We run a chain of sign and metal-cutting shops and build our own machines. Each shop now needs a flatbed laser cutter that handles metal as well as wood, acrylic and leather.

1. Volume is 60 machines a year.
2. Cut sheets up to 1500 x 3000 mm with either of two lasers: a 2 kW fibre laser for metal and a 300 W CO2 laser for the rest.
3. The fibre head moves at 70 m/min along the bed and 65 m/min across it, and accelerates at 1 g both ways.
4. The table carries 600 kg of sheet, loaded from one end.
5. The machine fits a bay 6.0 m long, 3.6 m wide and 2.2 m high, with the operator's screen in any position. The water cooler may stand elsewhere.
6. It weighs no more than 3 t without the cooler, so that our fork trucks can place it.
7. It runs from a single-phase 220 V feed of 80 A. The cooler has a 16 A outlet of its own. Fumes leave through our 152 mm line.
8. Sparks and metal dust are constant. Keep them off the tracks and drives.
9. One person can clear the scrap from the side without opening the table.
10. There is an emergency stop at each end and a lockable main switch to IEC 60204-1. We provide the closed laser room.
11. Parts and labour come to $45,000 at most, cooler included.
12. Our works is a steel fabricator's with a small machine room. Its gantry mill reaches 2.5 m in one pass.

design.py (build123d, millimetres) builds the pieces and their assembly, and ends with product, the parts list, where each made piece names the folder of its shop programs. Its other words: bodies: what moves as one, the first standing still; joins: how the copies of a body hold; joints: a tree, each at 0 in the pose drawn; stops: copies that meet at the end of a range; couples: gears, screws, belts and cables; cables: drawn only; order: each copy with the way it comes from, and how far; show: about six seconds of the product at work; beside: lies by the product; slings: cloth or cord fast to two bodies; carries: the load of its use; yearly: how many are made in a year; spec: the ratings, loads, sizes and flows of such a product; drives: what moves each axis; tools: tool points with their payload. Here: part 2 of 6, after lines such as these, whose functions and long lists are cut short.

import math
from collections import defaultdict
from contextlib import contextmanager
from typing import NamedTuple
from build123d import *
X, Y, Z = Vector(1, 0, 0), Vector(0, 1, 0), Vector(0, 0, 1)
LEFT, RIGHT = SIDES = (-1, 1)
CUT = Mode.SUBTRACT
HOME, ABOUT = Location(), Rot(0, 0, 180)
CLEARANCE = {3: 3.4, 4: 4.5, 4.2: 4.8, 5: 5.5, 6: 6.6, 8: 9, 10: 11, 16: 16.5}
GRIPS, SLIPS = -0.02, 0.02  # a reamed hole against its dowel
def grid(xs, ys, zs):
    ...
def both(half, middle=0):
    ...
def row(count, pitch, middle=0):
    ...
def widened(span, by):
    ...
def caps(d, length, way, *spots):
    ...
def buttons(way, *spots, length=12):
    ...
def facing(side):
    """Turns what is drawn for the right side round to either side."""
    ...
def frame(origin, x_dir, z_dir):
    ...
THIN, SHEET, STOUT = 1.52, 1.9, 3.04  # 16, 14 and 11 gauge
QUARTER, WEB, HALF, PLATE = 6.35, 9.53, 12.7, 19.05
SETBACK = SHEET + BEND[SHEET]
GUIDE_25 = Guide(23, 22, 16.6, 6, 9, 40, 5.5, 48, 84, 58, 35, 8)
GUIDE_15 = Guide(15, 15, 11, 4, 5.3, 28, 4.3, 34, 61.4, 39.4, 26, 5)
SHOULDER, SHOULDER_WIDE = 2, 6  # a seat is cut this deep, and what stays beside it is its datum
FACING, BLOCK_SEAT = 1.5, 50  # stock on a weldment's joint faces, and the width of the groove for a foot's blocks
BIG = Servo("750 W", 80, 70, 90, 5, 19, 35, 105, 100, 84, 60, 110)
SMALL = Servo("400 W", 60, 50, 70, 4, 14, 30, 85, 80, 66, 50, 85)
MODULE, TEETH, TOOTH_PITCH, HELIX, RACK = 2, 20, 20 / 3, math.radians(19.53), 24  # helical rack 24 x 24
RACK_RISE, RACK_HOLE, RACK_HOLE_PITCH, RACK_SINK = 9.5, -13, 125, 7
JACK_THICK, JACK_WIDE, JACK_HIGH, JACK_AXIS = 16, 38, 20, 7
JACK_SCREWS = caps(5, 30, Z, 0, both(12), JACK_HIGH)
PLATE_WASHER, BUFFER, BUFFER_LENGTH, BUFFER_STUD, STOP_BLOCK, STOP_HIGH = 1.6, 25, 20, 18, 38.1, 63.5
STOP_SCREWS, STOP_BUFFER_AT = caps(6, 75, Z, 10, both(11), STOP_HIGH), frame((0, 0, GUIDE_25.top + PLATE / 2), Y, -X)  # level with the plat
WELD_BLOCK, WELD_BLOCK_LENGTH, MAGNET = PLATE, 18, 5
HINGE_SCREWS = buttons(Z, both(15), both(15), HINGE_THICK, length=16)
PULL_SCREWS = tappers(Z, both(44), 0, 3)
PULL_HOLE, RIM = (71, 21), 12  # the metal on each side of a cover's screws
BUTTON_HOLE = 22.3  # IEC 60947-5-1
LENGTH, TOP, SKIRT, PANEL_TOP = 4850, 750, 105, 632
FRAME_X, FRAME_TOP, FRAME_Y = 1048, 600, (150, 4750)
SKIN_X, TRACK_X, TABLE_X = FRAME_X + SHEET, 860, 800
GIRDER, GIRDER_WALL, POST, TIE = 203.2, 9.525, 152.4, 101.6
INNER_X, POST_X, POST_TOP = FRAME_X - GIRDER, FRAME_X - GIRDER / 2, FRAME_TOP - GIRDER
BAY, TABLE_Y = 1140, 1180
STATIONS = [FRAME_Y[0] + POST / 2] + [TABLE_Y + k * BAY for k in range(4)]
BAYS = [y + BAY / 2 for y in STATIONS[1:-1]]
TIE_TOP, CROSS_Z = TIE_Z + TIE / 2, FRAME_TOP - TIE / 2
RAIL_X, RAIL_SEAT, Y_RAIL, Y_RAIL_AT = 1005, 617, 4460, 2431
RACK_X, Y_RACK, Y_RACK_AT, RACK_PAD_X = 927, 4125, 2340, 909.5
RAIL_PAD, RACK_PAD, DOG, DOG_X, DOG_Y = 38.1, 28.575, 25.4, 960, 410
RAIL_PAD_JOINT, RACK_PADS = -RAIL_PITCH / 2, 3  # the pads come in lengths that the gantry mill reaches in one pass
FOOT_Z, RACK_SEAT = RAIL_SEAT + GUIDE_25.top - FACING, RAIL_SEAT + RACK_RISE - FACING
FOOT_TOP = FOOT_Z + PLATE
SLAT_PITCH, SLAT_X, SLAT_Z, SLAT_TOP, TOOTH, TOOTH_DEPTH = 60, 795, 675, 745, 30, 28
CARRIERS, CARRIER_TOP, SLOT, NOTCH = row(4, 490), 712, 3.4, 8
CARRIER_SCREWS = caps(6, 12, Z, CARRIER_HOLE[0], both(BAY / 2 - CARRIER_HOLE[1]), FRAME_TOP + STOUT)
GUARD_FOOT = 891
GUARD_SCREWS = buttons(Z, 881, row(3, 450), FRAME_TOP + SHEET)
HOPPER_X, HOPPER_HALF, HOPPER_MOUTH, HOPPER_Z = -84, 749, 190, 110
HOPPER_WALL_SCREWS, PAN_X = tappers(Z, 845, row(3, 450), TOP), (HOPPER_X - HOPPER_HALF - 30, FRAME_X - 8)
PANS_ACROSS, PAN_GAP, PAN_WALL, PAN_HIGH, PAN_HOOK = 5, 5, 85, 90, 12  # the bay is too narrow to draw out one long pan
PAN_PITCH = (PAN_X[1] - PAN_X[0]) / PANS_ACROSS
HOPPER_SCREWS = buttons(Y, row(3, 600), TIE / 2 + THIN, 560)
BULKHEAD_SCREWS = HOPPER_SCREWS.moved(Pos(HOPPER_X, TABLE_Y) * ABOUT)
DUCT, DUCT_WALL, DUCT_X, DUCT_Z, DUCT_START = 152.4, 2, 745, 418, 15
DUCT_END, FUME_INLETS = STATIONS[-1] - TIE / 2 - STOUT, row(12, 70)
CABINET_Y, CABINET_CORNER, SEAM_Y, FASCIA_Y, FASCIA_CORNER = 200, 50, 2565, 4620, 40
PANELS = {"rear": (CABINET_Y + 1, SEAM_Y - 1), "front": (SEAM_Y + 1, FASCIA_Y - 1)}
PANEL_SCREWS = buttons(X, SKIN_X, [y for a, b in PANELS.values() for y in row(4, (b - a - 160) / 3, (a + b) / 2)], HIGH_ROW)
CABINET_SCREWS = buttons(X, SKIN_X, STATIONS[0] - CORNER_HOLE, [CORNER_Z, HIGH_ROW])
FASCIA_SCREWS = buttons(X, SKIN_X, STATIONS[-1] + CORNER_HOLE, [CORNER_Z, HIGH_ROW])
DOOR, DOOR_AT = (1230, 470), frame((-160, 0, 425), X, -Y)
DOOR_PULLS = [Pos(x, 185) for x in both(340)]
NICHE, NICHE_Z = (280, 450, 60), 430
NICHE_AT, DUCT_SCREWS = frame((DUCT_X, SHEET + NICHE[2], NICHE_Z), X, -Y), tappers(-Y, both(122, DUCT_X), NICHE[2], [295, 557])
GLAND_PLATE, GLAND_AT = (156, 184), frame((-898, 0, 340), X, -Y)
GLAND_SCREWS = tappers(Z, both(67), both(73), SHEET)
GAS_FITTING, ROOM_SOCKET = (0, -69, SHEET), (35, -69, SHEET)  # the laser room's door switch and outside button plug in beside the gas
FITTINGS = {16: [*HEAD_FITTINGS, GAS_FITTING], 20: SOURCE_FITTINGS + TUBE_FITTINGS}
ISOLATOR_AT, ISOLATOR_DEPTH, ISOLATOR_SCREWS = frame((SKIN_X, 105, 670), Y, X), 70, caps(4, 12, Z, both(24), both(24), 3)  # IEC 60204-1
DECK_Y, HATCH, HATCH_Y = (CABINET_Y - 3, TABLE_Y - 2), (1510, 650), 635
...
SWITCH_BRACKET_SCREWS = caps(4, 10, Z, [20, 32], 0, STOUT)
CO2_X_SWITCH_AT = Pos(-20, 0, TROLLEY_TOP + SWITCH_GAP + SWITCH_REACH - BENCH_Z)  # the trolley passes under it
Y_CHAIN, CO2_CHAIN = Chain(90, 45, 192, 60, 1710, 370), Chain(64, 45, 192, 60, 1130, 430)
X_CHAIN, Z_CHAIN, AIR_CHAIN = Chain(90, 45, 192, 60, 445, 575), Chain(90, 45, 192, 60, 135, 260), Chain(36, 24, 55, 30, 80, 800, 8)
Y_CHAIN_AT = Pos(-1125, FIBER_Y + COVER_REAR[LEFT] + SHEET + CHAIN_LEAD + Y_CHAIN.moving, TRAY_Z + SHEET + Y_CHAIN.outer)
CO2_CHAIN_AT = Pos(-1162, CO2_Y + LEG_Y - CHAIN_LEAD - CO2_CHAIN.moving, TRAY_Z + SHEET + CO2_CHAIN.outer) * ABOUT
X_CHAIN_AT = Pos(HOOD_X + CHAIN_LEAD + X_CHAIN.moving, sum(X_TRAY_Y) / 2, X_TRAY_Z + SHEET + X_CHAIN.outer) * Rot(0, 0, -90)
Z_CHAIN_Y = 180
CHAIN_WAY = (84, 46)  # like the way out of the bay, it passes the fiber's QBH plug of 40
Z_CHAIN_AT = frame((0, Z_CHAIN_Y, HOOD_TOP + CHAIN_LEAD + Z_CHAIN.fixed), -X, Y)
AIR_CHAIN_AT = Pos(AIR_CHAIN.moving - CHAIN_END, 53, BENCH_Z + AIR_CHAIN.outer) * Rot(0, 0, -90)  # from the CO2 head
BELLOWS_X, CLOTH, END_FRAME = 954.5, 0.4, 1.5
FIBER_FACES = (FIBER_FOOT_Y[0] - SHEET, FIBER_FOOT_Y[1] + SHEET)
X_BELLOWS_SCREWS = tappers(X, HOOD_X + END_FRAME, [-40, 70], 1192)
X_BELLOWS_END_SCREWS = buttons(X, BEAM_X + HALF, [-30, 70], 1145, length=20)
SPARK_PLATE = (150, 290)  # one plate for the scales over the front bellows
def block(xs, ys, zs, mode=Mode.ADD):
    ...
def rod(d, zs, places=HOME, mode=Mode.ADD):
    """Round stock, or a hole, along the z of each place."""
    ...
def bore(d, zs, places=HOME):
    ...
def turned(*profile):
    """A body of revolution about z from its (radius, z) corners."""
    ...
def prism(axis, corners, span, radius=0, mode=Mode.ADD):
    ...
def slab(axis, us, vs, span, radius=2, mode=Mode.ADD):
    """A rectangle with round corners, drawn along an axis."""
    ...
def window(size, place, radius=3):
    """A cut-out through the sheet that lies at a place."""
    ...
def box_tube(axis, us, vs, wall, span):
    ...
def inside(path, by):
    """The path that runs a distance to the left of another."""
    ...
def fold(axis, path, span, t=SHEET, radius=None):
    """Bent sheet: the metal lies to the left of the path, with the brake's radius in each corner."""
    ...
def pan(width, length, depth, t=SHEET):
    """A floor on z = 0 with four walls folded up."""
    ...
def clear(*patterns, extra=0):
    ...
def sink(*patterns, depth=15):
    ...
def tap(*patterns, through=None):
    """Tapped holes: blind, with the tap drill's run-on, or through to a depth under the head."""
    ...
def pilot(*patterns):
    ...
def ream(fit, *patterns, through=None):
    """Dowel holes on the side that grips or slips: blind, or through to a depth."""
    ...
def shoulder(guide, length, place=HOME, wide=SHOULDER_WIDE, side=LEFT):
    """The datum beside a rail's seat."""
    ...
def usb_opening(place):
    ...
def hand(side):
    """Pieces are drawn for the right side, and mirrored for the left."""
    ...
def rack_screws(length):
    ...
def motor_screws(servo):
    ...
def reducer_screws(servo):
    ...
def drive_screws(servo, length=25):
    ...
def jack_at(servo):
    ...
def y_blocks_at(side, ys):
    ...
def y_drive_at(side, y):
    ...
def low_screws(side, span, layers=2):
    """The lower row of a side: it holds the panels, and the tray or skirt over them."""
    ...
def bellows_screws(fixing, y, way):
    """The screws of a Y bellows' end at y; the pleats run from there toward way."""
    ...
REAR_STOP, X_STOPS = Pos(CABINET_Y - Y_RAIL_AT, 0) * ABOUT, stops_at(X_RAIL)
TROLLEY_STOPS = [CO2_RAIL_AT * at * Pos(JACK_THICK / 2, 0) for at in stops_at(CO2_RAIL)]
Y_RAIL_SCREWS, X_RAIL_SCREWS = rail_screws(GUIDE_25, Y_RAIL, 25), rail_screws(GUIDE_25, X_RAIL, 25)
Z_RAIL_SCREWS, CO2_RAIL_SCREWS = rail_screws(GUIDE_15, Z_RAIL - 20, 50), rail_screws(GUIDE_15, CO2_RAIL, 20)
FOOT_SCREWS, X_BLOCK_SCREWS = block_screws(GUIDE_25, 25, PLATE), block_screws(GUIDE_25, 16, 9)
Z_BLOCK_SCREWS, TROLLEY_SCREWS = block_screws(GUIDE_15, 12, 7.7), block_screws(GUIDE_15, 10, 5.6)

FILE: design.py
def make_rack_pad():
    (back, front), length = both(RACK_PAD / 2, RACK_PAD_X - RACK_X), Y_RACK // RACK_PADS
    with BuildPart() as pad:
        block((back, front), both(length / 2), (FRAME_TOP - RACK_SEAT, 0))
        block((back, MODULE - RACK), both(length / 2), (0, FRAME_TOP + RACK_PAD - RACK_SEAT))  # the shoulder that backs the rack
        tap(rack_screws(length))
    return pad.part


# ---------------------------------------------------------------- made: table and fume extraction
def make_slat():
    tips = row(2 * SLAT_X // TOOTH, TOOTH)
    teeth = [(x + dx, z) for x in tips for dx, z in ((-TOOTH / 2, SLAT_TOP - TOOTH_DEPTH), (-1, SLAT_TOP), (1, SLAT_TOP))]
    with BuildPart() as slat:
        prism(Y, [(-SLAT_X, SLAT_Z), (SLAT_X, SLAT_Z), (SLAT_X, SLAT_TOP - TOOTH_DEPTH), *teeth[::-1]], both(STOUT / 2))
        with Locations(grid(CARRIERS, 0, SLAT_Z)):  # the notches ride on the carriers
            block(both(NOTCH / 2, STOUT / 2), both(STOUT), (0, NOTCH), CUT)
    return slat.part


def make_slat_carrier():
    with BuildPart() as carrier:
        fold(Y, [(0, CARRIER_TOP), (0, FRAME_TOP), (42, FRAME_TOP)], both(BAY / 2 - 1), STOUT)
        with GridLocations(1, SLAT_PITCH, 1, BAY // SLAT_PITCH):
            block((0, STOUT), both(SLOT / 2), (SLAT_Z + NOTCH, CARRIER_TOP), CUT)
        clear(CARRIER_SCREWS)
    return carrier.part


def make_track_guard():
    with BuildPart() as guard:
        fold(Y, [(GUARD_FOOT, FRAME_TOP + SHEET), (TRACK_X, FRAME_TOP + SHEET), (TRACK_X, TOP), (TABLE_X, TOP)], both(BAY / 2 - 1))
        clear(GUARD_SCREWS, HOPPER_WALL_SCREWS)
    return guard.part


def make_hopper_plate():
    mouth = BAY / 2 - HOPPER_MOUTH
    with BuildPart() as hopper:
        fold(X, [(TIE / 2, 585), (TIE / 2, 510), (mouth, 230), (mouth, HOPPER_Z)], both(HOPPER_HALF), THIN)
        clear(HOPPER_SCREWS)
    return hopper.part


def make_hopper_wall(side):
    """Closes a hopper's side up to the track guard. The right one roofs the duct, and leads the slag past it."""
    upper, lower, under, half = HOPPER_HALF - HOPPER_X, HOPPER_HALF + side * HOPPER_X, TOP - SHEET, (BAY - TIE) / 2 - 4
    roof = [(upper, 640), (lower, 465)] * (side == RIGHT)
    with BuildPart() as wall:
        fold(Y, [(TRACK_X - 5, under), (upper, under), *roof, (lower, HOPPER_Z)], both(half), THIN)
        for way in SIDES:
            prism(X, [(way * half, 440), (way * (HOPPER_MOUTH + 20), HOPPER_Z), (way * half, HOPPER_Z)], both(4, lower), mode=CUT)
        if side == RIGHT:
            bore(30, both(4), [frame((lower, y, DUCT_Z), Y, X) for y in FUME_INLETS])
        pilot(HOPPER_WALL_SCREWS)
    return wall.part


def make_scrap_pan():
    """One of a row that a hand draws out under the right skirt; its hook brings the next one along."""
    length, under = PAN_PITCH - PAN_GAP, PAN_HIGH - THIN
    wall, hook = -length / 2, -length / 2 - PAN_HOOK
    with BuildPart() as scrap_pan:
        pan(length, 460, PAN_WALL, THIN)
        fold(Y, [(hook, 75), (hook, under), (wall, under), (wall, 75)], both(215), THIN)
        slab(X, both(50), (45, 70), both(length), 10, CUT)  # hand holes
    return scrap_pan.part


def make_bulkhead():
    rear = TABLE_Y - TIE / 2
    with BuildPart() as bulkhead:
        slab(Y, both(INNER_X - 1), (BAY_FLOOR + 1, FRAME_TOP - 5), (rear - THIN, rear))
        bore(DUCT + 0.2, both(5), frame((DUCT_X, rear, DUCT_Z), X, Y))
        clear(BULKHEAD_SCREWS)
    return bulkhead.part


def make_spark_wall():
    """Shuts the electrics' bay off from the bed, between the cross member and the deck."""
    web, under = TABLE_Y - 45, TOP - 2 * SHEET
    with BuildPart() as wall:
        fold(X, [(web - 35, under), (web, under), (web, FRAME_TOP), (web + 35, FRAME_TOP)], both(TRACK_X - 5))
        clear(SPARK_WALL_SCREWS)
        pilot(DECK_TOP_SCREWS)
    return wall.part


def make_duct():
    axis = frame((DUCT_X, 0, DUCT_Z), X, Y)
    with BuildPart() as duct:
        rod(DUCT, (DUCT_START, DUCT_END), axis)
        bore(DUCT - 2 * DUCT_WALL, (DUCT_START, DUCT_END), axis)
        bore(25, (0, DUCT), [frame((DUCT_X, bay + y, DUCT_Z), Y, -X) for bay in BAYS for y in FUME_INLETS])
    return duct.part


def make_duct_hanger(shut=False):
    with BuildPart() as hanger:
        slab(Y, both(DUCT / 2 + 9, DUCT_X), (DUCT_Z - DUCT / 2 - 12, CROSS_Z + 20), (-TIE / 2 - STOUT, -TIE / 2), 5)
        slab(Y, (0, HOPPER_X + HOPPER_HALF + 7), (470, FRAME_TOP), both(TIE), 5, CUT)  # room for the hopper plate
        if not shut:
            bore(DUCT + 0.4, both(TIE), frame((DUCT_X, 0, DUCT_Z), X, Y))
    return hanger.part


def make_duct_flange():
    behind = SHEET + NICHE[2]
    with BuildPart() as flange:
        slab(Y, both(NICHE[0] / 2 - 5, DUCT_X), widened([z for *_, z in DUCT_SCREWS.spots], RIM), (behind, behind + SHEET), 5)
        bore(DUCT + 0.2, both(5), frame((DUCT_X, behind, DUCT_Z), X, Y))
        pilot(DUCT_SCREWS)
    return flange.part


def make_bay_floor():
    units = [(SOURCE, SOURCE_AT), (COMPUTER, COMPUTER_AT), (DSP, DSP_AT), (SUPPLY, SUPPLY_AT), (VALVES, VALVES_AT), *((DRIVER, at) for at in DRIVERS_AT)]
    with BuildPart() as floor:
        slab(Z, both(FLOOR_X), (STATIONS[0] - 30, STATIONS[1] + 30), (TIE_TOP, BAY_FLOOR), 5)
        clear(FLOOR_SCREWS)
        tap(*(unit.screws.moved(at) for unit, at in units), DIN_SCREWS.moved(DIN_AT), BOARD_SCREWS.moved(BOARD_AT), CLIP_SCREW.moved(CLIP_AT), EARTH_SCREW)
        for at in FANS_AT:
            tap(FAN_SCREWS.moved(at))
            for y in row(6, 16):
                window((86, 9), at * Pos(0, y, -QUARTER / 2))
    return floor.part


def make_floor_strip():
    """Closes the bay between its floor and a tie."""
    with BuildPart() as strip:
        slab(Z, (INNER_X, FRAME_X - TIE + 30), both((STATIONS[1] - STATIONS[0] - POST) / 2 - 0.5), (TIE_TOP, TIE_TOP + SHEET))
    return strip.part


# ---------------------------------------------------------------- made: bed covers
def make_side_panel(side, which):
    with BuildPart() as panel:
        slab(X, PANELS[which], (SKIRT, PANEL_TOP), (side * FRAME_X, side * SKIN_X))
        clear(PANEL_SCREWS.on(side), low_screws(side, PANELS[which]), extra=0.5)
        if (side, which) == (LEFT, "rear"):
            clear(PUMP_SCREWS.moved(PUMP_AT))
            window(BAY_WAY, BAY_WAY_AT, 6)  # cable way
        if (side, which) == (LEFT, "front"):
            clear(CLEVIS_SCREWS.moved(ARM_AT))
            bore(20, both(5), ARM_WAY_AT)
    return panel.part


def make_skirt(which):
    with BuildPart() as skirt:
        slab(X, PANELS[which], (SKIRT, SKIRT + 65), (SKIN_X, SKIN_X + SHEET))
        clear(low_screws(RIGHT, PANELS[which]), extra=0.5)
    return skirt.part


def make_chain_tray(which):
    with BuildPart() as tray:
        fold(Y, [(TRAY_X, TRAY_TOP), (TRAY_X, TRAY_Z), (-SKIN_X - SHEET, TRAY_Z), (-SKIN_X - SHEET, SKIRT + 8)], TRAYS[which])
        clear(low_screws(LEFT, TRAYS[which]), extra=0.5)
        if which == "rear":
            pilot(TRAY_LID_SCREWS)
        else:
            pilot(Y_CHAIN.fixed_screws.moved(Y_CHAIN_AT), CO2_CHAIN.fixed_screws.moved(CO2_CHAIN_AT))
    return tray.part


def make_tray_lid():
    (rear, front), outer, inner = TRAY_LID_Y, TRAY_X - SHEET, -SKIN_X - 1
    with BuildPart() as lid:
        fold(Y, [(inner - SHEET, TRAY_LID_Z + 18), (inner - SHEET, TRAY_LID_Z), (outer, TRAY_LID_Z), (outer, 198)], (rear + SETBACK + 0.5, front))
        fold(X, [(front, TRAY_LID_Z), (rear, TRAY_LID_Z), (rear, TRAY_Z)], (outer + SETBACK + 0.5, inner - SETBACK - 0.5))
        bore(50.5, both(5), CONDUIT_AT)
        bore(20, both(5), Pos(*PUMP_WAY, TRAY_LID_Z))
        clear(TRAY_LID_SCREWS)
    return lid.part


def end_wrap(depth, corner):
    """The plan of a cover round one end of the bed, whose face lies on y = 0."""
    return [(-SKIN_X, depth), (-SKIN_X, corner), (corner - SKIN_X, 0), (SKIN_X - corner, 0), (SKIN_X, corner), (SKIN_X, depth)]


def track_ends(y):
    """The flanges of an end cover's top that close the two tracks."""
    for side in SIDES:
        fold(X, [(y, FRAME_TOP + 5), (y, TOP), (y - 20, TOP)], (side * (TRACK_X + 4), side * (FRAME_X - 3)))
        slab(Y, both(STOP_BLOCK / 2 + 2, side * RAIL_X), (FRAME_TOP, RAIL_SEAT + STOP_HIGH + 9), both(4, y), 2, CUT)


def make_cabinet_wall():
    with BuildPart() as wall:
        fold(Z, end_wrap(CABINET_Y, CABINET_CORNER), (SKIRT, TOP - SHEET))
        window(DOOR, DOOR_AT)
        window((NICHE[0] - 2 * SHEET, NICHE[1] - 2 * SHEET), frame((DUCT_X, 0, NICHE_Z), X, -Y))
        window((104, 172), GLAND_AT)
        bore(12, both(4), ISOLATOR_AT)
        clear(ISOLATOR_SCREWS.moved(ISOLATOR_AT))
        pilot(GLAND_SCREWS.moved(GLAND_AT))
        clear(*(CABINET_SCREWS.on(side) for side in SIDES), extra=0.5)
    return wall.part


def make_cabinet_top():
    with BuildPart() as top:
        prism(Z, end_wrap(CABINET_Y - SETBACK, CABINET_CORNER), (TOP - SHEET, TOP), 2)
        track_ends(CABINET_Y)
        bore(40, both(5), CONSOLE_WAY_AT)
        pilot(*(CONSOLE_SCREWS.on(side).moved(CONSOLE_AT) for side in SIDES))
        pilot(*(bellows_screws("top", CABINET_Y, 1).on(side) for side in SIDES))
    return top.part


def make_cabinet_floor():
    faces = (CABINET_FLOOR - SHEET, CABINET_FLOOR)
    with BuildPart() as floor:
        prism(Z, inside(end_wrap(FRAME_Y[0] - 1, CABINET_CORNER), SHEET), faces, 3)
        slab(Z, both(INNER_X - 1), (100, STATIONS[0] - TIE / 2 - 1), faces)
        bore(16.5, both(5), AIR_WAY_AT)
        for spot in grid(row(4, 160, -400), row(6, 12, 55), CABINET_FLOOR):
            window((140, 5), Pos(spot), 2)
    return floor.part


def make_cabinet_door():
    """A lift-off panel: it stands on the sill between tabs, and two locked latches hold its top."""
    half = DOOR[0] / 2 - 3
    with BuildPart() as door:
        fold(Y, [(half, -20), (half, 0), (-half, 0), (-half, -20)], both(DOOR[1] / 2 - 3))
        for at in DOOR_PULLS:
            block(both(20, at.position.X), (-DOOR[1] / 2, 0), (-SHEET, 0))  # toe
            window(PULL_HOLE, at, 1)
            pilot(PULL_SCREWS.moved(at))
    return door.part


def make_door_tab():
    with BuildPart() as tab:
        slab(Z, both(30), both(15), (-2 * SHEET, -SHEET), 5)
    return tab.part


def make_exhaust_niche():
    with BuildPart() as niche:
        pan(*NICHE)
        bore(DUCT + 2, (0, SHEET), Pos(0, DUCT_Z - NICHE_Z))
        clear(DUCT_SCREWS.moved(NICHE_AT.inverse()), extra=0.5)
    return niche.part


def make_gland_plate():
    with BuildPart() as plate:
        slab(Z, both(GLAND_PLATE[0] / 2), both(GLAND_PLATE[1] / 2), (0, SHEET), 4)
        for d, spots in FITTINGS.items():
            bore(d + 0.5, (-SHEET, 0), spots)
        bore(16.5, (-SHEET, 0), ROOM_SOCKET)
        clear(GLAND_SCREWS)
    return plate.part


def make_deck():
    right = [(GUARD_FOOT, FRAME_TOP + SHEET), (TRACK_X, FRAME_TOP + SHEET), (TRACK_X, TOP)]
    with BuildPart() as deck:
        fold(Y, right + [(-x, z) for x, z in right[::-1]], DECK_Y)
        window(HATCH, Pos(0, HATCH_Y, TOP))
        clear(DECK_SCREWS, DECK_TOP_SCREWS, extra=0.5)
        clear(*(screws.moved(at) for screws in LEDGE_SCREWS for at in LEDGES_AT))
    return deck.part


def make_hatch_ledge():
    """An angle from wall to wall of the deck."""
    (half, deep), end = LEDGE, TRACK_X - SHEET
    with BuildPart() as ledge:
        fold(X, [(half, -deep), (half, 0), (-half, 0)], both(end - 8), STOUT)
        fold(Z, [(end, -105), (end, half), (-end, half), (-end, -105)], (-deep, -10), STOUT)
        tap(*LEDGE_SCREWS)
    return ledge.part


def make_hatch():
    half = HATCH[0] / 2 - 2
    with BuildPart() as hatch:
        slab(Z, both(half - SETBACK), both(HATCH[1] / 2 - 2), (-SHEET, 0))
        fold(Y, [(half, -20), (half, 0), (-half, 0), (-half, -20)], both(HATCH[1] / 2 - 22))
        for at in HATCH_PULLS:
            window(PULL_HOLE, at, 1)
            pilot(PULL_SCREWS.moved(at))
    return hatch.part


def make_hatch_rib():
    """Its toe hooks under the ledge that lies across from the latches."""
    half, toe, low = HATCH[1] / 2 - LEDGE[0] - 5, 18, -SHEET - HATCH_RIB
    with BuildPart() as rib:
        prism(X, [(-half, -SHEET), (-half, low), (half + toe, low), (half + toe, -7), (half, -13), (half, -SHEET)], both(STOUT / 2), 1.5)
    return rib.part


def make_console_shell():
    with BuildPart() as shell:
        fold(X, CONSOLE[1:], both(CONSOLE_X))
        window((192, 102), KEYPAD_AT, 1)
        bore(BUTTON_HOLE, both(4), [STOP_AT, START_AT, KEY_AT])
        usb_opening(CONSOLE_USB_AT)
        pilot(KEYPAD_SCREWS.moved(KEYPAD_AT))
    return shell.part


def make_console_back():
    y, top = CONSOLE[1]
    with BuildPart() as back:
        block(both(CONSOLE_X), (y - SHEET, y), (0, top - SHEET))
    return back.part


def make_console_cheek(side):
    with BuildPart() as cheek:
        prism(X, [(y, max(z, SETBACK)) for y, z in inside(CONSOLE, SHEET)], (CONSOLE_X - SHEET, CONSOLE_X), 3)
        fold(Y, [(CONSOLE_X - SHEET, 20), (CONSOLE_X - SHEET, 0), (CONSOLE_X + 22, 0)], (10, CONSOLE[0][0] - 10))
        clear(CONSOLE_SCREWS)
        hand(side)
    return cheek.part


def make_fascia():
    with BuildPart() as fascia:
        fold(Z, [(-x, LENGTH - y) for x, y in end_wrap(LENGTH - FASCIA_Y, FASCIA_CORNER)], (SKIRT, TOP - SHEET))
        window([size - 2 * SHEET for size in STOP_POCKET[:2]], STOP_POCKET_AT)
        clear(*(FASCIA_SCREWS.on(side) for side in SIDES), extra=0.5)
    return fascia.part


def make_fascia_top():
    """Drawn from the fascia's face, like the cabinet's top."""
    track, ledge, turn = LENGTH - FRAME_Y[1], LENGTH - LEDGE_Y, Pos(0, LENGTH) * ABOUT
    with BuildPart() as top:
        prism(Z, end_wrap(track - SETBACK, FASCIA_CORNER), (TOP - SHEET, TOP), 2)
        fold(X, [(ledge, FRAME_TOP), (ledge, TOP), (track - 20, TOP)], both(TRACK_X))  # its flange stands on the cross member
        pilot(*(BALL_SCREWS.moved(turn * at) for at in BALLS))
        pilot(*(bellows_screws("top", FRAME_Y[1], -1).on(side).moved(turn) for side in SIDES))
    return top.part


def make_fascia_rib():
    """Its flange is welded behind the fascia's face."""
    face, low = LENGTH - SHEET, TOP - SHEET - FASCIA_RIB
    with BuildPart() as rib:
        slab(X, (LEDGE_Y + SHEET, face - 20), (low, TOP - SHEET), both(STOUT / 2), 4)
        fold(Z, [(STOUT / 2, face - 40), (STOUT / 2, face), (-40, face)], (low, TOP - SHEET), STOUT)
    return rib.part


def make_stop_pocket():
    with BuildPart() as pocket:
        pan(*STOP_POCKET)
        bore(BUTTON_HOLE, (0, SHEET))
    return pocket.part


def make_chain_bracket():
    with BuildPart() as bracket:
        fold(X, [(0, 22), (0, 0), (50, 0)], both(30))
        pilot(Y_CHAIN.moving_screws.moved(Y_CHAIN.bracket.inverse()))
    return bracket.part


# ---------------------------------------------------------------- made: monitor arm
def make_arm_clevis():
    with BuildPart() as clevis:
        fold(Y, [(0, -CLEVIS_HALF), (PIVOT, -CLEVIS_HALF), (PIVOT, CLEVIS_HALF), (0, CLEVIS_HALF)], both(41), QUARTER)
        rod(82, both(QUARTER / 2), grid(0, 0, both(CLEVIS_HALF - QUARTER / 2)))
        bore(CLEARANCE[16], both(CLEVIS_HALF))
        clear(CLEVIS_SCREWS)
    return clevis.part


def make_pivot_block():
    with BuildPart() as pivot:
        block(both(SLEEVE / 2), both(SLEEVE / 2), both(SLEEVE_LENGTH / 2))
        bore(CLEARANCE[16], both(SLEEVE_LENGTH / 2))
    return pivot.part


def make_arm_stop():
    with BuildPart() as lug:
        block((SLEEVE / 2, PIVOT - QUARTER), both(WELD_BLOCK / 2), both(WELD_BLOCK / 2))
    return lug.part


def make_arm_tube():
    with BuildPart() as tube:
        box_tube(X, both(ARM / 2), both(ARM / 2), ARM_WALL, (ELBOW / 2 + 5 - ARM_REACH, -SLEEVE / 2))
        bore(20, both(5), ARM_TUBE_WAY_AT)  # cable way
    return tube.part


def make_monitor_post():
    with BuildPart() as post:
        box_tube(Z, both(ARM / 2), both(ARM / 2), ARM_WALL, (ELBOW / 2 + 5, SHELF_Z + POST_END - ARM_Z))
    return post.part


def make_elbow_half():
    with BuildPart() as elbow:
        box_tube(Z, both(ELBOW / 2), both(ELBOW / 2), ELBOW_WALL, (-ELBOW, ELBOW_LEG))
        split(bisect_by=Plane((0, 0, 0), z_dir=Z - X))
        bore(5, (0, ELBOW), [at * frame((0, 0, 0), Y, X) for at in ELBOW_GRIPS])
    return elbow.part


def make_keyboard_shelf():
    with BuildPart() as shelf:
        fold(X, [(260, -22), (260, 0), (STAND_FRONT, 0)], both(280), STOUT)
        fillet(shelf.edges().filter_by(Axis.Z).group_by(Axis.Y)[0], 15)
        slab(Z, both(STAND_X + 5), (STAND_BACK - 5, 100), (-STOUT, 0), 5)
        bore(40, both(20))
        clear(SHELF_SCREWS)
    return shelf.part


def make_monitor_stand():
    with BuildPart() as stand:
        fold(X, [*STAND[:2], (STAND_BACK + SETBACK, STAND_HIGH)], both(STAND_X))
        clear(VESA_SCREWS.moved(STAND_SLOPE))
        pilot(STAND_BACK_SCREWS)
        bore(20, both(4), STAND_SLOPE * Pos(0, 160))
        bore(BUTTON_HOLE, both(4), STAND_START_AT)
        for at in STAND_USBS_AT:
            usb_opening(at)
    return stand.part


def make_stand_back():
    with BuildPart() as back:
        fold(X, [(STAND_BACK + 30, STAND_HIGH + SHEET), (STAND_BACK, STAND_HIGH + SHEET), (STAND_BACK, 0.5)], both(STAND_X))
        clear(STAND_BACK_SCREWS)
    return back.part


def make_stand_cheek():
    with BuildPart() as cheek:
        prism(X, inside(STAND, SHEET), both(SHEET / 2), 3)
    return cheek.part


# ---------------------------------------------------------------- made: drive mountings
def make_drive_plate(servo):
    with BuildPart() as plate:
        slab(Z, both(servo.flange / 2), both(servo.flange / 2 + 23), (0, HALF), 5)
        bore(servo.spigot, (0, HALF))
        chamfer(plate.edges().filter_by(GeomType.CIRCLE).group_by(SortBy.RADIUS)[-1].sort_by(Axis.Z)[-1], 0.5)
        tap(reducer_screws(servo), through=25)
        with BuildSketch(), Locations([spot[:2] for spot in drive_screws(servo).spots]):
            SlotCenterToCenter(6, CLEARANCE[6])
        extrude(amount=HALF, mode=CUT)
    return plate.part


def make_jack_block():
    """Carries a drive's jack screw or, upside down, a buffer of the CO2 trolley."""
    with BuildPart() as jack:
        slab(Z, both(JACK_THICK / 2), both(JACK_WIDE / 2), (0, JACK_HIGH))
        bore(6, both(JACK_THICK), frame((0, 0, JACK_AXIS), Y, X))
        clear(JACK_SCREWS)
    return jack.part


def make_stop_block():
    """Takes a drive's full push through its buffer; the drive brakes between the limit switch and there."""
    with BuildPart() as stop:
        block((0, STOP_BLOCK), both(STOP_BLOCK / 2), (0, STOP_HIGH))
        tap(caps(6, BUFFER_STUD, Z, 0, 0, 0).moved(STOP_BUFFER_AT))
        clear(STOP_SCREWS)
    return stop.part


def make_track_stop():
    wide, long, high = TRACK_STOP
    with BuildPart() as stop:
        block(both(wide / 2), (0, long), (0, high))
        tap(caps(*POST_STUD[:2], Z, 0, 0, 0).moved(TRACK_POST_AT))
        clear(TRACK_STOP_SCREWS)
    return stop.part


def make_weld_block():
    """Welded inside a cover, for a screw, a magnet or a lock's cam."""
    with BuildPart() as boss:
        block(both(WELD_BLOCK / 2), both(WELD_BLOCK / 2), (-WELD_BLOCK_LENGTH, 0))
        bore(4, (-WELD_BLOCK_LENGTH, 0))
    return boss.part


def drive_seat(servo, place):
    """The opening for a drive's pinion, and the threads for its plate and jack block."""
    with BuildSketch(Plane(place * Pos(3, 0))) as opening:
        SlotCenterToCenter(8, 50)
    extrude(opening.sketch, -PLATE, mode=CUT)
    tap(drive_screws(servo).moved(place), JACK_SCREWS.moved(place * jack_at(servo)), through=45)


def block_seat(side):
    """The flanks of the groove under a foot: the right blocks lie against the inner one, the left blocks follow their rail."""
    inner = RAIL_X - (GUIDE_25.block_width if side == RIGHT else BLOCK_SEAT) / 2
    return inner, inner + BLOCK_SEAT


# ---------------------------------------------------------------- made: fiber gantry
def make_fiber_foot(side):
    with BuildPart() as foot:
        slab(Z, FIBER_FOOT_X, FIBER_FOOT_Y, (FOOT_Z, FOOT_TOP), 5)
        block(block_seat(side), FIBER_FOOT_Y, (FOOT_Z, FOOT_Z + FACING), CUT)
        drive_seat(BIG, y_drive_at(RIGHT, FIBER_DRIVE_Y))
        clear(*(FOOT_SCREWS.moved(at) for at in y_blocks_at(RIGHT, FIBER_BLOCKS)))
        bore(12, (-PLATE, 0), FIBER_SWITCH)
        bore(4, (FOOT_Z, FOOT_TOP), Pos(RAIL_X, HOOD_WAY[0]))  # oil way to the block
        tap(FIBER_EARTH, through=PLATE)
        tap(HOOD_SIDE_SCREWS, HOOD_REAR_SCREWS, LEG_COVER_SCREWS)
        hand(side)
    return foot.part


def make_seat_tube():
    with BuildPart() as tube:
        box_tube(Z, both(POST / 2, SEAT_X), both(POST / 2), QUARTER, (FOOT_TOP, BEAM_Z - SEAT_CAP))
        bore(6.6, (0, POST), frame((SEAT_X, 0, TOP), Y, X))  # weld vent
    return tube.part


def make_seat_gusset():
    top = BEAM_Z - SEAT_CAP
    with BuildPart() as gusset:
        prism(X, [(POST / 2, top - 120), (POST / 2 + 8, top - 120), (SEAT_CAP_Y - 4, top - 8), (SEAT_CAP_Y - 4, top), (POST / 2, top)], both(QUARTER / 2))
    return gusset.part


def make_seat_cap():
    with BuildPart() as cap:
        slab(Z, FIBER_FOOT_X, both(SEAT_CAP_Y), (BEAM_Z - SEAT_CAP, BEAM_Z), 5)
        tap(BEAM_SCREWS, through=35)
        ream(GRIPS, BEAM_DOWELS, through=SEAT_CAP)
    return cap.part

def make_fiber_beam():
    """A four-cell extrusion with a lip at each side to bolt it down, and a rib for the rack; its feet and the seats of rails and rack are milled."""
    middle, length, under = (BEAM_Z + BEAM_TOP) / 2, both(BEAM_X), BEAM_Z - SHOULDER
    cell = [(3, 3), (68, 3), (68, 70), (52, 86), (3, 86)]
    with BuildPart() as beam:
        slab(X, both(BEAM_Y), (under, BEAM_TOP), length, 3)
        slab(X, both(BEAM_LIP), (under, BEAM_Z + BEAM_LIP_THICK), length, 1.5)
        block(length, (X_RACK_BACK, X_RACK_BACK + X_RACK_RIB), (BEAM_TOP, BEAM_TOP + RACK_RISE))
        block(length, (X_RACK_BACK - SHOULDER_WIDE, X_RACK_BACK), (BEAM_TOP, BEAM_TOP + RACK_RISE + SHOULDER))
        shoulder(GUIDE_25, X_RAIL, TOP_RAIL_AT)
        shoulder(GUIDE_25, 2 * BEAM_X, FRONT_RAIL_AT, side=RIGHT)
        for u, v, _ in grid(SIDES, SIDES, 0):
            prism(X, [(u * y, middle + v * z) for y, z in cell], length, 4, CUT)
        tap(X_RAIL_SCREWS.moved(TOP_RAIL_AT), X_RAIL_SCREWS.moved(FRONT_RAIL_AT), through=30)
        tap(rack_screws(X_RACK).moved(X_RACK_AT))
        tap(*(STOP_SCREWS.moved(TOP_RAIL_AT * at) for at in X_STOPS), through=86)
        tap(*(X_TRAY_SCREWS.moved(Pos(x, 0)) for x in X_TRAY_BRACKETS), through=20)
        for side in SIDES:
            block((side * BEAM_SEAT_X, side * BEAM_X), both(BEAM_LIP), (under, BEAM_Z), CUT)
            clear(BEAM_SCREWS.on(side))
            ream(SLIPS, BEAM_DOWELS.moved(facing(side)), through=BEAM_LIP_THICK)
            tap(END_SCREWS.on(side))
    return beam.part


def cheek_screws(side):
    """The screws that hold an end cover to the edges of its end plate."""
    return [buttons(way * Y, BEAM_X + HALF / 2, y, [920, 1040]).on(side) for way, y in zip(SIDES, (COVER_REAR[side], COVER_FRONT))]


def make_beam_end_plate(side):
    faces = (side * BEAM_X, side * (BEAM_X + HALF))
    with BuildPart() as plate:
        slab(X, (COVER_REAR[side] + SHEET, COVER_FRONT - SHEET), (BEAM_Z, COVER_TOP - 4), faces, 4)
        if side == LEFT:
            slab(X, both(40, sum(X_TRAY_Y) / 2), (X_TRAY_Z + 2, X_TRAY_TOP - 15), faces, 10, CUT)  # cable way
        clear(END_SCREWS.on(side), X_BELLOWS_END_SCREWS.on(side))
        tap(*cheek_screws(side))
    return plate.part


def end_cover_path(side, lip):
    out = COVER_OUT[side]
    return [(out, COVER_Z), (out, COVER_TOP - COVER_CORNER), (out - COVER_CORNER, COVER_TOP), (lip, COVER_TOP)]


def make_end_cover(side):
    with BuildPart() as cover:
        fold(Y, end_cover_path(side, COVER_LIP[side]), (COVER_REAR[side], COVER_FRONT))
        hand(side)
    return cover.part


def make_end_cheek(side, lipped=False):
    lip, step = COVER_LIP[side] if lipped else COVER_IN, MOTOR_HOOD_TOP + 4
    corners = inside(end_cover_path(side, lip), SHEET) + [(lip, step), (COVER_IN, step)] * lipped + [(COVER_IN, COVER_Z)]
    with BuildPart() as cheek:
        prism(Y, corners, (0, SHEET), 3)
        clear(cheek_screws(RIGHT)[1].moved(Pos(0, SHEET - COVER_FRONT)))
        hand(side)
    return cheek.part


def make_motor_hood(side):
    outer, rear, low, high = FIBER_FOOT_X[1] + SHEET, FIBER_FACES[0], FOOT_Z + 1, MOTOR_HOOD_TOP - SETBACK - 0.5
    with BuildPart() as hood:
        fold(Z, [(FIBER_FOOT_X[0], rear), (outer, rear), (outer, MOTOR_HOOD_Y)], (low, high))
        fold(Z, [(MOTOR_HOOD_X, MOTOR_HOOD_Y), (MOTOR_HOOD_X, rear), (SEAT_X, rear)], (OVER_TABLE, high))
        fold(X, [(MOTOR_HOOD_Y, MOTOR_HOOD_TOP), (rear, MOTOR_HOOD_TOP), (rear, BEAM_Z)], (MOTOR_HOOD_X + SETBACK + 0.5, outer - SETBACK - 0.5))
        block((outer - SHEET, outer), (MOTOR_HOOD_Y, 30), (low, BEAM_Z - 20))
        bore(40, both(4), frame((outer, *HOOD_WAY), Y, X))  # cable way
        clear(HOOD_SIDE_SCREWS, HOOD_REAR_SCREWS)
        window([pitch - 2 * RIM for pitch in MOTOR_COVER], MOTOR_COVERS_AT[RIGHT], 10)
        pilot(bellows_screws("wall", rear, -1), MOTOR_COVER_SCREWS.moved(MOTOR_COVERS_AT[RIGHT]))
        hand(side)
    return hood.part


def make_motor_cover():
    with BuildPart() as cover:
        slab(Z, *(both(pitch / 2 + RIM) for pitch in MOTOR_COVER), (0, SHEET), 4)
        clear(MOTOR_COVER_SCREWS)
    return cover.part


def make_seat_cover(side):
    front, top = FIBER_FACES[1], BEAM_Z - 2
    with BuildPart() as cover:
        block(FIBER_FOOT_X, (front - SHEET, front), (FOOT_Z + 1, top - SETBACK - 0.5))
        fold(Z, [(SEAT_X, front), (LEG_COVER_X, front), (LEG_COVER_X, 0)], (OVER_TABLE, top - SETBACK - 0.5))
        fold(X, [(front, OVER_TABLE), (front, top), (SEAT_CAP_Y + 3, top)], (LEG_COVER_X + SETBACK + 0.5, FIBER_FOOT_X[1]))
        clear(LEG_COVER_SCREWS)
        pilot(bellows_screws("wall", front, 1))
        hand(side)
    return cover.part


def make_spark_plate():
    """Shields the pleats next to the head; the bellows' own screws hold it."""
    wide, long = SPARK_PLATE
    with BuildPart() as plate:
        fold(X, [(END_FRAME, TOP + 24), (END_FRAME, TOP + 5.5), (long, TOP + 5.5)], both(wide / 2), THIN)
        clear(bellows_screws("wall", THIN, 1).moved(Pos(-BELLOWS_X, 0)))
    return plate.part


def make_beam_tray():
    rear, front = X_TRAY_Y
    with BuildPart() as tray:
        fold(X, [(rear, X_TRAY_TOP), (rear, X_TRAY_Z), (front, X_TRAY_Z), (front, X_TRAY_Z + 48)], both(BEAM_X - 2))
        pilot(X_CHAIN.fixed_screws.moved(X_CHAIN_AT))
    return tray.part


def make_tray_bracket():
    with BuildPart() as bracket:
        fold(X, [(-BEAM_Y, X_TRAY_Z - 110), (-BEAM_Y, X_TRAY_Z), (X_TRAY_Y[0] + 10, X_TRAY_Z)], both(80), STOUT)
        clear(X_TRAY_SCREWS)
    return bracket.part


def make_saddle():
    with BuildPart() as saddle:
        slab(Z, both(CARRIAGE_X), (SADDLE_REAR, CARRIAGE_Y), (SADDLE_Z, SADDLE_TOP))
        drive_seat(BIG, X_DRIVE_AT)
        sink(*(X_BLOCK_SCREWS.moved(TOP_RAIL_AT * Pos(x, 0)) for x in X_BLOCKS))
        bore(12, (-PLATE, 0), X_SWITCHES)
        tap(SADDLE_SCREWS, *(HOOD_SCREWS.on(side) for side in SIDES))
        ream(GRIPS, SADDLE_DOWELS)
    return saddle.part


def make_carriage_plate():
    with BuildPart() as plate:
        slab(Y, both(CARRIAGE_X), CARRIAGE_Z, (CARRIAGE_Y, CARRIAGE_FACE))
        sink(*(X_BLOCK_SCREWS.moved(FRONT_RAIL_AT * Pos(x, 0)) for x in X_BLOCKS), SADDLE_SCREWS)
        tap(*(Z_RAIL_SCREWS.moved(at) for at in Z_RAILS_AT), *(HOOD_COVER_SCREWS.on(side) for side in SIDES))
        tap(UPPER_SCREWS.moved(SCREW_AT), LOWER_SCREWS.moved(SCREW_AT), through=70)
        clear(MOUNT_SCREWS.moved(SCREW_AT))
        ream(GRIPS, *(RISER_DOWELS.moved(at) for at in Z_RAILS_AT), *(dowels.moved(SCREW_AT) for dowels in SCREW_DOWELS))
        ream(SLIPS, SADDLE_DOWELS, through=PLATE)
        bore(12, (-PLATE, 0), Z_SWITCH_AT)
    return plate.part


def make_rail_riser():
    with BuildPart() as riser:
        block(both(Z_RAIL / 2), both(PLATE / 2), (-RISER, 0))
        shoulder(GUIDE_15, Z_RAIL, wide=(PLATE - GUIDE_15.width) / 2)
        clear(Z_RAIL_SCREWS)
        ream(SLIPS, RISER_DOWELS)
    return riser.part


def make_upper_housing():
    with BuildPart() as housing:
        slab(Z, both(HOUSING_X), (-SCREW_OFF, HOUSING_FRONT), (UPPER_TOP - HOUSING_THICK, UPPER_TOP - 0.1))  # so that the cap bears on the rings
        bore(28, (THREAD_Z[1], UPPER_TOP))  # H7, for two bearings 7001
        chamfer(housing.edges().filter_by(GeomType.CIRCLE).group_by(SortBy.RADIUS)[-1].sort_by(Axis.Z)[-1], 0.5)
        bore(23, (UPPER_TOP - HOUSING_THICK, UPPER_TOP))
        sink(UPPER_SCREWS)
        tap(BEARING_CAP_SCREWS)
        ream(SLIPS, UPPER_DOWELS)
    return housing.part


def make_lower_housing():
    heights = (THREAD_Z[0] - HOUSING_THICK, THREAD_Z[0])
    with BuildPart() as housing:
        slab(Z, both(HOUSING_X), (-SCREW_OFF, HOUSING_FRONT), heights)
        bore(26, (heights[1] - BEARING - 0.2, heights[1]))  # H7; the bearing 6000 floats in it
        bore(22, heights)
        chamfer(housing.edges().filter_by(GeomType.CIRCLE).group_by(SortBy.RADIUS)[-1].sort_by(Axis.Z)[-1], 0.5)
        sink(LOWER_SCREWS)
        ream(SLIPS, LOWER_DOWELS)
    return housing.part


def make_bearing_cap():
    with BuildPart() as cap:
        slab(Z, both(22), both(22), (UPPER_TOP, UPPER_TOP + STOUT), 4)
        bore(23, both(5, UPPER_TOP))
        clear(BEARING_CAP_SCREWS)
    return cap.part


def make_bearing_spacer():
    with BuildPart() as spacer:
        rod(17, (0, LOCK_NUT_Z - UPPER_TOP))
        bore(SPACER_BORE, (0, LOCK_NUT_Z - UPPER_TOP))
    return spacer.part


def make_nut_housing():
    with BuildPart() as housing:
        slab(Z, both(30), (-25, SLIDE_Y - SCREW_AT.position.Y), (NUT_Z, NUT_Z + NUT_HOUSING))
        bore(28.5, (NUT_Z, NUT_Z + NUT_HOUSING))
        tap(NUT_SCREWS, NUT_HOUSING_SCREWS)
    return housing.part


def make_motor_mount():
    with BuildPart() as mount:
        slab(Z, both(42), both(SCREW_OFF), (Z_MOTOR_Z - 16, Z_MOTOR_Z))
        bore(SMALL.pilot, (Z_MOTOR_Z - 16, Z_MOTOR_Z))
        chamfer(mount.edges().filter_by(GeomType.CIRCLE).group_by(SortBy.RADIUS)[-1].sort_by(Axis.Z)[-1], 0.5)
        tap(MOUNT_SCREWS, motor_screws(SMALL).moved(Pos(0, 0, Z_MOTOR_Z)))
        ream(SLIPS, MOUNT_DOWELS)
    return mount.part


def make_slide_plate():
    with BuildPart() as plate:
        slab(Y, both(SLIDE_X), SLIDE_Z, (SLIDE_Y, SLIDE_FACE), 4)
        sink(*(Z_BLOCK_SCREWS.moved(at) for at in Z_BLOCKS_AT), NUT_HOUSING_SCREWS.moved(SCREW_AT))
        tap(HEAD_SCREWS.moved(HEAD_AT), through=65)
        tap(Z_ARM_SCREWS)
    return plate.part


def make_head_spacer():
    with BuildPart() as spacer:
        block(both(PLATE / 2, HEAD_SCREWS.spots[-1][0]), (-HEAD_BACK - HEAD_SPACER, -HEAD_BACK), (130, 270))
        clear(HEAD_SCREWS)
    return spacer.part


def make_slide_arm():
    """Carries the moving end of the Z chain."""
    outer, front = SLIDE_X + SHEET, Z_CHAIN_Y + Z_CHAIN.outer + SHEET
    low, high = both(25, Z_CHAIN.moving_screws.moved(Z_CHAIN_AT).spots[0][2])
    with BuildPart() as arm:
        prism(X, [(SLIDE_Y - 4, 1165), (SLIDE_Y + 45, 1165), (front - 20, low), (front - 20, high), (front - 60, high), (SLIDE_Y - 4, 1250)], (SLIDE_X, outer))
        fold(Z, [(outer, front - 20), (outer, front), (-30, front)], (low, high))
        clear(Z_ARM_SCREWS)
        pilot(Z_CHAIN.moving_screws.moved(Z_CHAIN_AT))
    return arm.part


def make_hood_side(side):
    corners = [*HOOD, (SADDLE_REAR, HOOD[-1][1]), (SADDLE_REAR, SADDLE_Z), (CARRIAGE_Y - 6, SADDLE_Z), (CARRIAGE_Y - 6, CARRIAGE_Z[0]), (HOOD_FRONT, CARRIAGE_Z[0])]
    with BuildPart() as plate:
        prism(X, corners, (CARRIAGE_X, HOOD_X))
        slab(X, widened(HOOD_COVER_Y, -RIM), widened(HOOD_COVER_Z, -RIM), (CARRIAGE_X, HOOD_X), 10, CUT)
        clear(HOOD_SCREWS, HOOD_COVER_SCREWS)
        pilot(X_BELLOWS_SCREWS, *HOOD_COVER_TAPPERS)
        if side == RIGHT:
            window(CHAIN_WAY, frame((HOOD_X, sum(X_TRAY_Y) / 2, X_CHAIN_AT.position.Z + X_CHAIN.radius - 4), Y, X))
            clear(*(HINGE_SCREWS.moved(at) for at in Z_HINGES))
        else:
            clear(HOOD_PANEL_SCREWS, extra=0.5)
        hand(side)
    return plate.part


def make_hood_cover():
    with BuildPart() as cover:
        slab(X, widened(HOOD_COVER_Y, RIM), widened(HOOD_COVER_Z, RIM), (HOOD_X, HOOD_X + SHEET), 4)
        clear(HOOD_COVER_SCREWS, *HOOD_COVER_TAPPERS)
    return cover.part


def make_hood_shell():
    with BuildPart() as shell:
        fold(X, HOOD[:3], both(CARRIAGE_X))
        window(CHAIN_WAY, Pos(0, Z_CHAIN_Y - Z_CHAIN.radius + 4, HOOD_TOP))
    return shell.part


def make_hood_step():
    with BuildPart() as step:
        fold(X, [(HOOD_BOX[0] + SHEET, HOOD_BOX[1]), *HOOD[3:]], both(CARRIAGE_X))
    return step.part


def make_head_cover():
    right = [(HOOD_X, HOOD_FRONT + 2), (HOOD_X, Z_COVER_FRONT - 35), (HOOD_X - 35, Z_COVER_FRONT)]
    with BuildPart() as cover:
        fold(Z, right + [(-x, y) for x, y in right[::-1]] + [(24 - HOOD_X, HOOD_FRONT + 2)], (CARRIAGE_Z[0], HOOD_TOP))  # the magnets hold its last flange
        clear(*(HINGE_SCREWS.moved(at) for at in Z_HINGES))
        pilot(GRIP_SCREWS)
    return cover.part


def make_cover_grip():
    with BuildPart() as grip:
        fold(Z, [(-HOOD_X - 28, GRIP_Y), (-HOOD_X, GRIP_Y), (-HOOD_X, GRIP_Y + 30)], both(35, GRIP_Z))
        fillet(grip.edges().filter_by(Axis.Y).group_by(Axis.X)[0], 8)
        clear(GRIP_SCREWS)
    return grip.part


# ---------------------------------------------------------------- made: CO2 gantry
def make_leg_foot(side):
    with BuildPart() as foot:
        slab(Z, LEG_X, both(LEG_Y), (FOOT_Z, FOOT_TOP), 5)
        block(block_seat(side), both(LEG_Y), (FOOT_Z, FOOT_Z + FACING), CUT)
        slab(Z, both(55, LEG_WAY), both(125), (FOOT_Z, FOOT_TOP), 20, CUT)  # cable way
        drive_seat(SMALL, y_drive_at(RIGHT, 0))
        clear(*(FOOT_SCREWS.moved(at) for at in y_blocks_at(RIGHT, CO2_BLOCKS)))
        bore(12, (-PLATE, 0), CO2_SWITCH)
        tap(*LEG_SCREWS, *(caps(*POST_STUD[:2], Z, 0, 0, 0).moved(at) for at in BUFFER_POSTS_AT))
        hand(side)
    return foot.part


def make_leg_web():
    with BuildPart() as web:
        block((LEG_X[0] + 8, LEG_X[1] - 12), both(QUARTER / 2), (FOOT_TOP, DECK_BEAM_Z - PLATE))
        slab(Y, (LEG_X[0] + 70, LEG_X[1] - 70), (FOOT_TOP + 55, DECK_BEAM_Z - 75), both(QUARTER), 30, CUT)
        bore(12, both(QUARTER), frame((SIGHT_X, 0, SIGHT_Z), X, Y))
    return web.part


def make_leg_bar():
    with BuildPart() as bar:
        block((LEG_X[0], LEG_X[1] - 4), both(LEG_BAR / 2), (DECK_BEAM_Z - PLATE, DECK_BEAM_Z))
        tap(DECK_BEAM_SCREWS.moved(Pos(0, LEG_WEBS[0])), through=30)
        tap(LEG_PLATE_SCREWS.moved(Pos(0, LEG_WEBS[0])))
    return bar.part


def make_leg_cover():
    outer, half, top = LEG_X[1] + SHEET, LEG_Y + SHEET, DECK_BEAM_Z - 1
    with BuildPart() as cover:
        fold(Z, [(LEG_SEAM, -half), (outer, -half), (outer, half), (LEG_SEAM, half)], (COVER_Z, top))
        block((LEG_X[0], COVER_IN), both(half), (COVER_Z, FOOT_Z + 1), CUT)
        clear(*LEG_SCREWS)
        clear(*LEG_TOP_SCREWS, extra=0.5)
        pilot(*(bellows_screws("wall", way * half, way) for way in SIDES))
        slab(Y, both(10, BUFFER_POST_X), (COVER_Z, EDGE_Z + 10), both(half), 4, CUT)
        bore(16, both(half), frame((SIGHT_X, 0, SIGHT_Z), X, Y))
    return cover.part


def make_leg_plate():
    face, half = LEG_X[0] - SHEET, LEG_Y + SHEET
    with BuildPart() as plate:
        fold(Z, [(LEG_SEAM - 1, half), (face, half), (face, -half), (LEG_SEAM - 1, -half)], (FOOT_Z + 1, DECK_BEAM_Z - 1))
        clear(LEG_PLATE_SCREWS)
    return plate.part


def make_buffer_post():
    """Keeps the CO2 gantry off the console behind it and the fiber gantry before it."""
    (d, long, relief), bar = POST_STUD, 15.875 / 2
    with BuildPart() as post:
        turned((0, -long), (d / 2 - 1, -long), (d / 2, 1 - long), (d / 2, -relief), (d / 2 - 1, -relief), (d / 2 - 1, 0), (bar, 0), (bar, BUFFER_POST), (0, BUFFER_POST))
        tap(caps(6, BUFFER_STUD, Z, 0, 0, BUFFER_POST))
    return post.part


def make_co2_beam():
    """A flat five-cell extrusion, open at its ends; its feet and the rail's seat are milled."""
    with BuildPart() as beam:
        slab(X, both(DECK_BEAM_Y), (DECK_BEAM_Z - SHOULDER, BENCH_Z), both(DECK_BEAM_X), 1.5)
        shoulder(GUIDE_15, CO2_RAIL, CO2_RAIL_AT)
        for y in row(5, CELL - 1):
            slab(X, both(CELL / 2 - 3.5, y), (DECK_BEAM_Z + CELL_FLOOR, BENCH_Z - 9), both(DECK_BEAM_X), 2, CUT)
        for side in SIDES:
            block((side * DECK_BEAM_SEAT_X, side * DECK_BEAM_X), both(DECK_BEAM_Y), (DECK_BEAM_Z - SHOULDER, DECK_BEAM_Z), CUT)
            sink(DECK_BEAM_SCREWS.on(side), depth=50)
            bore(50, (DECK_BEAM_Z, BENCH_Z), Pos(side * LEG_WAY, 0))  # cable way
            tap(CORNER_SCREWS.on(side), END_WALL_SCREWS.on(side), CO2_EARTH.on(side))
        tap(CO2_RAIL_SCREWS.moved(CO2_RAIL_AT), *(JACK_SCREWS.moved(at) for at in TROLLEY_STOPS))
        tap(drive_screws(SMALL, 75).moved(BELT_DRIVE_AT), caps(8, 10, Z, BELT_X, BELT_Y, BENCH_Z))
        tap(*(TUBE_SADDLE_SCREWS.moved(at) for at in TUBE_SADDLES), *(MIRROR_SCREWS.moved(at) for at in MIRRORS_AT))
        tap(*(HV_SUPPLY.screws.moved(at) for at in HV_AT), FLOW_SWITCH.screws.moved(FLOW_AT))
        tap(SWITCH_BRACKET_SCREWS.moved(SWITCH_BRACKET_AT), through=15)
        pilot(AIR_CHAIN.fixed_screws.moved(Pos(CO2_HEAD_X, 0) * AIR_CHAIN_AT))
    return beam.part


def make_belt_spacer():
    with BuildPart() as spacer:
        block(both(SMALL.flange / 2), both(PLATE / 2, SMALL.flange / 2 + 12), (-BELT_SPACER, 0))
        clear(drive_screws(SMALL, 75))
    return spacer.part


def make_trolley_plate():
    with BuildPart() as plate:
        slab(Z, both(TROLLEY_X), (BELT_Y + BELT_IN, LENS_Y + 28), (TROLLEY_Z, TROLLEY_TOP), 4)
        bore(31, (-WEB, 0), CO2_HEAD_AT)
        block(both(15.5), (LENS_Y, LENS_Y + 30), (TROLLEY_Z, TROLLEY_TOP), CUT)
        sink(TROLLEY_SCREWS.moved(CO2_RAIL_AT))
        clear(BELT_CLAMP_SCREWS)
        tap(CO2_HEAD_SCREWS.moved(CO2_HEAD_AT), TROLLEY_ARM_SCREWS, through=16)
        tap(BELT_GRIP_SCREWS)
    return plate.part


def make_belt_clamp():
    with BuildPart() as clamp:
        block(both(40), (BELT_Y + BELT_OUT, BELT_Y + BELT_OUT + 12), (BELT_Z - 2, TROLLEY_Z))
        tap(BELT_CLAMP_SCREWS)
    return clamp.part


def make_belt_grip():
    """A comb whose slots take the belt's teeth."""
    with BuildPart() as grip:
        faces = (BELT_Y + BELT_IN - SHEET, BELT_Y + BELT_IN)
        slab(Y, both(GRIP_TEETH * BELT_PITCH / 2 + 1), (BELT_Z - 4, TROLLEY_TOP), faces)
        with GridLocations(BELT_PITCH, 1, GRIP_TEETH, 1):
            block(both(1.5), faces, (BELT_Z - 0.5, BELT_Z + BELT_WIDTH + 0.5), CUT)
        clear(BELT_GRIP_SCREWS)
    return grip.part


def make_trolley_arm():
    """Carries the moving end of the air hose's chain."""
    top = BENCH_Z + 2 * AIR_CHAIN.outer
    with BuildPart() as arm:
        fold(X, [(32, top), (120, top), (120, TROLLEY_TOP), (149, TROLLEY_TOP)], both(18))
        clear(TROLLEY_ARM_SCREWS)
        pilot(AIR_CHAIN.moving_screws.moved(AIR_CHAIN_AT))
    return arm.part


def make_switch_bracket():
    x, _, top = CO2_X_SWITCH_AT.position
    with BuildPart() as bracket:
        fold(Y, [(x - 12, top - STOUT), (0, top - STOUT), (0, 0), (40, 0)], both(11), STOUT)
        bore(12, both(4), CO2_X_SWITCH_AT)
        clear(SWITCH_BRACKET_SCREWS)
    return bracket.part


def make_switch_tab():
    with BuildPart() as tab:
        slab(Z, (-TAB_REACH, 14), both(14), (-QUARTER, 0))
        bore(12, (-QUARTER, 0))
    return tab.part


def core_axes():
    return [frame((0, y, 0), Y, X) for y in CORE_Y]


def make_tube_saddle():
    with BuildPart() as saddle:
        slab(X, both(91), (BENCH_Z - LIGHT_Z, SADDLE_RIM), both(SADDLE_THICK / 2))
        bore(LINER, both(SADDLE_THICK), core_axes())
        sink(TUBE_SADDLE_SCREWS)
        tap(TUBE_CLAMP_SCREW)
    return saddle.part


def make_tube_clamp():
    with BuildPart() as clamp:
        slab(X, both(85), (SADDLE_RIM + CLAMP_SPACER, TUBE_CLAMP_SCREW.spots[0][2]), both(SADDLE_THICK / 2))
        bore(LINER, both(SADDLE_THICK), core_axes())
        clear(TUBE_CLAMP_SCREW)
    return clamp.part
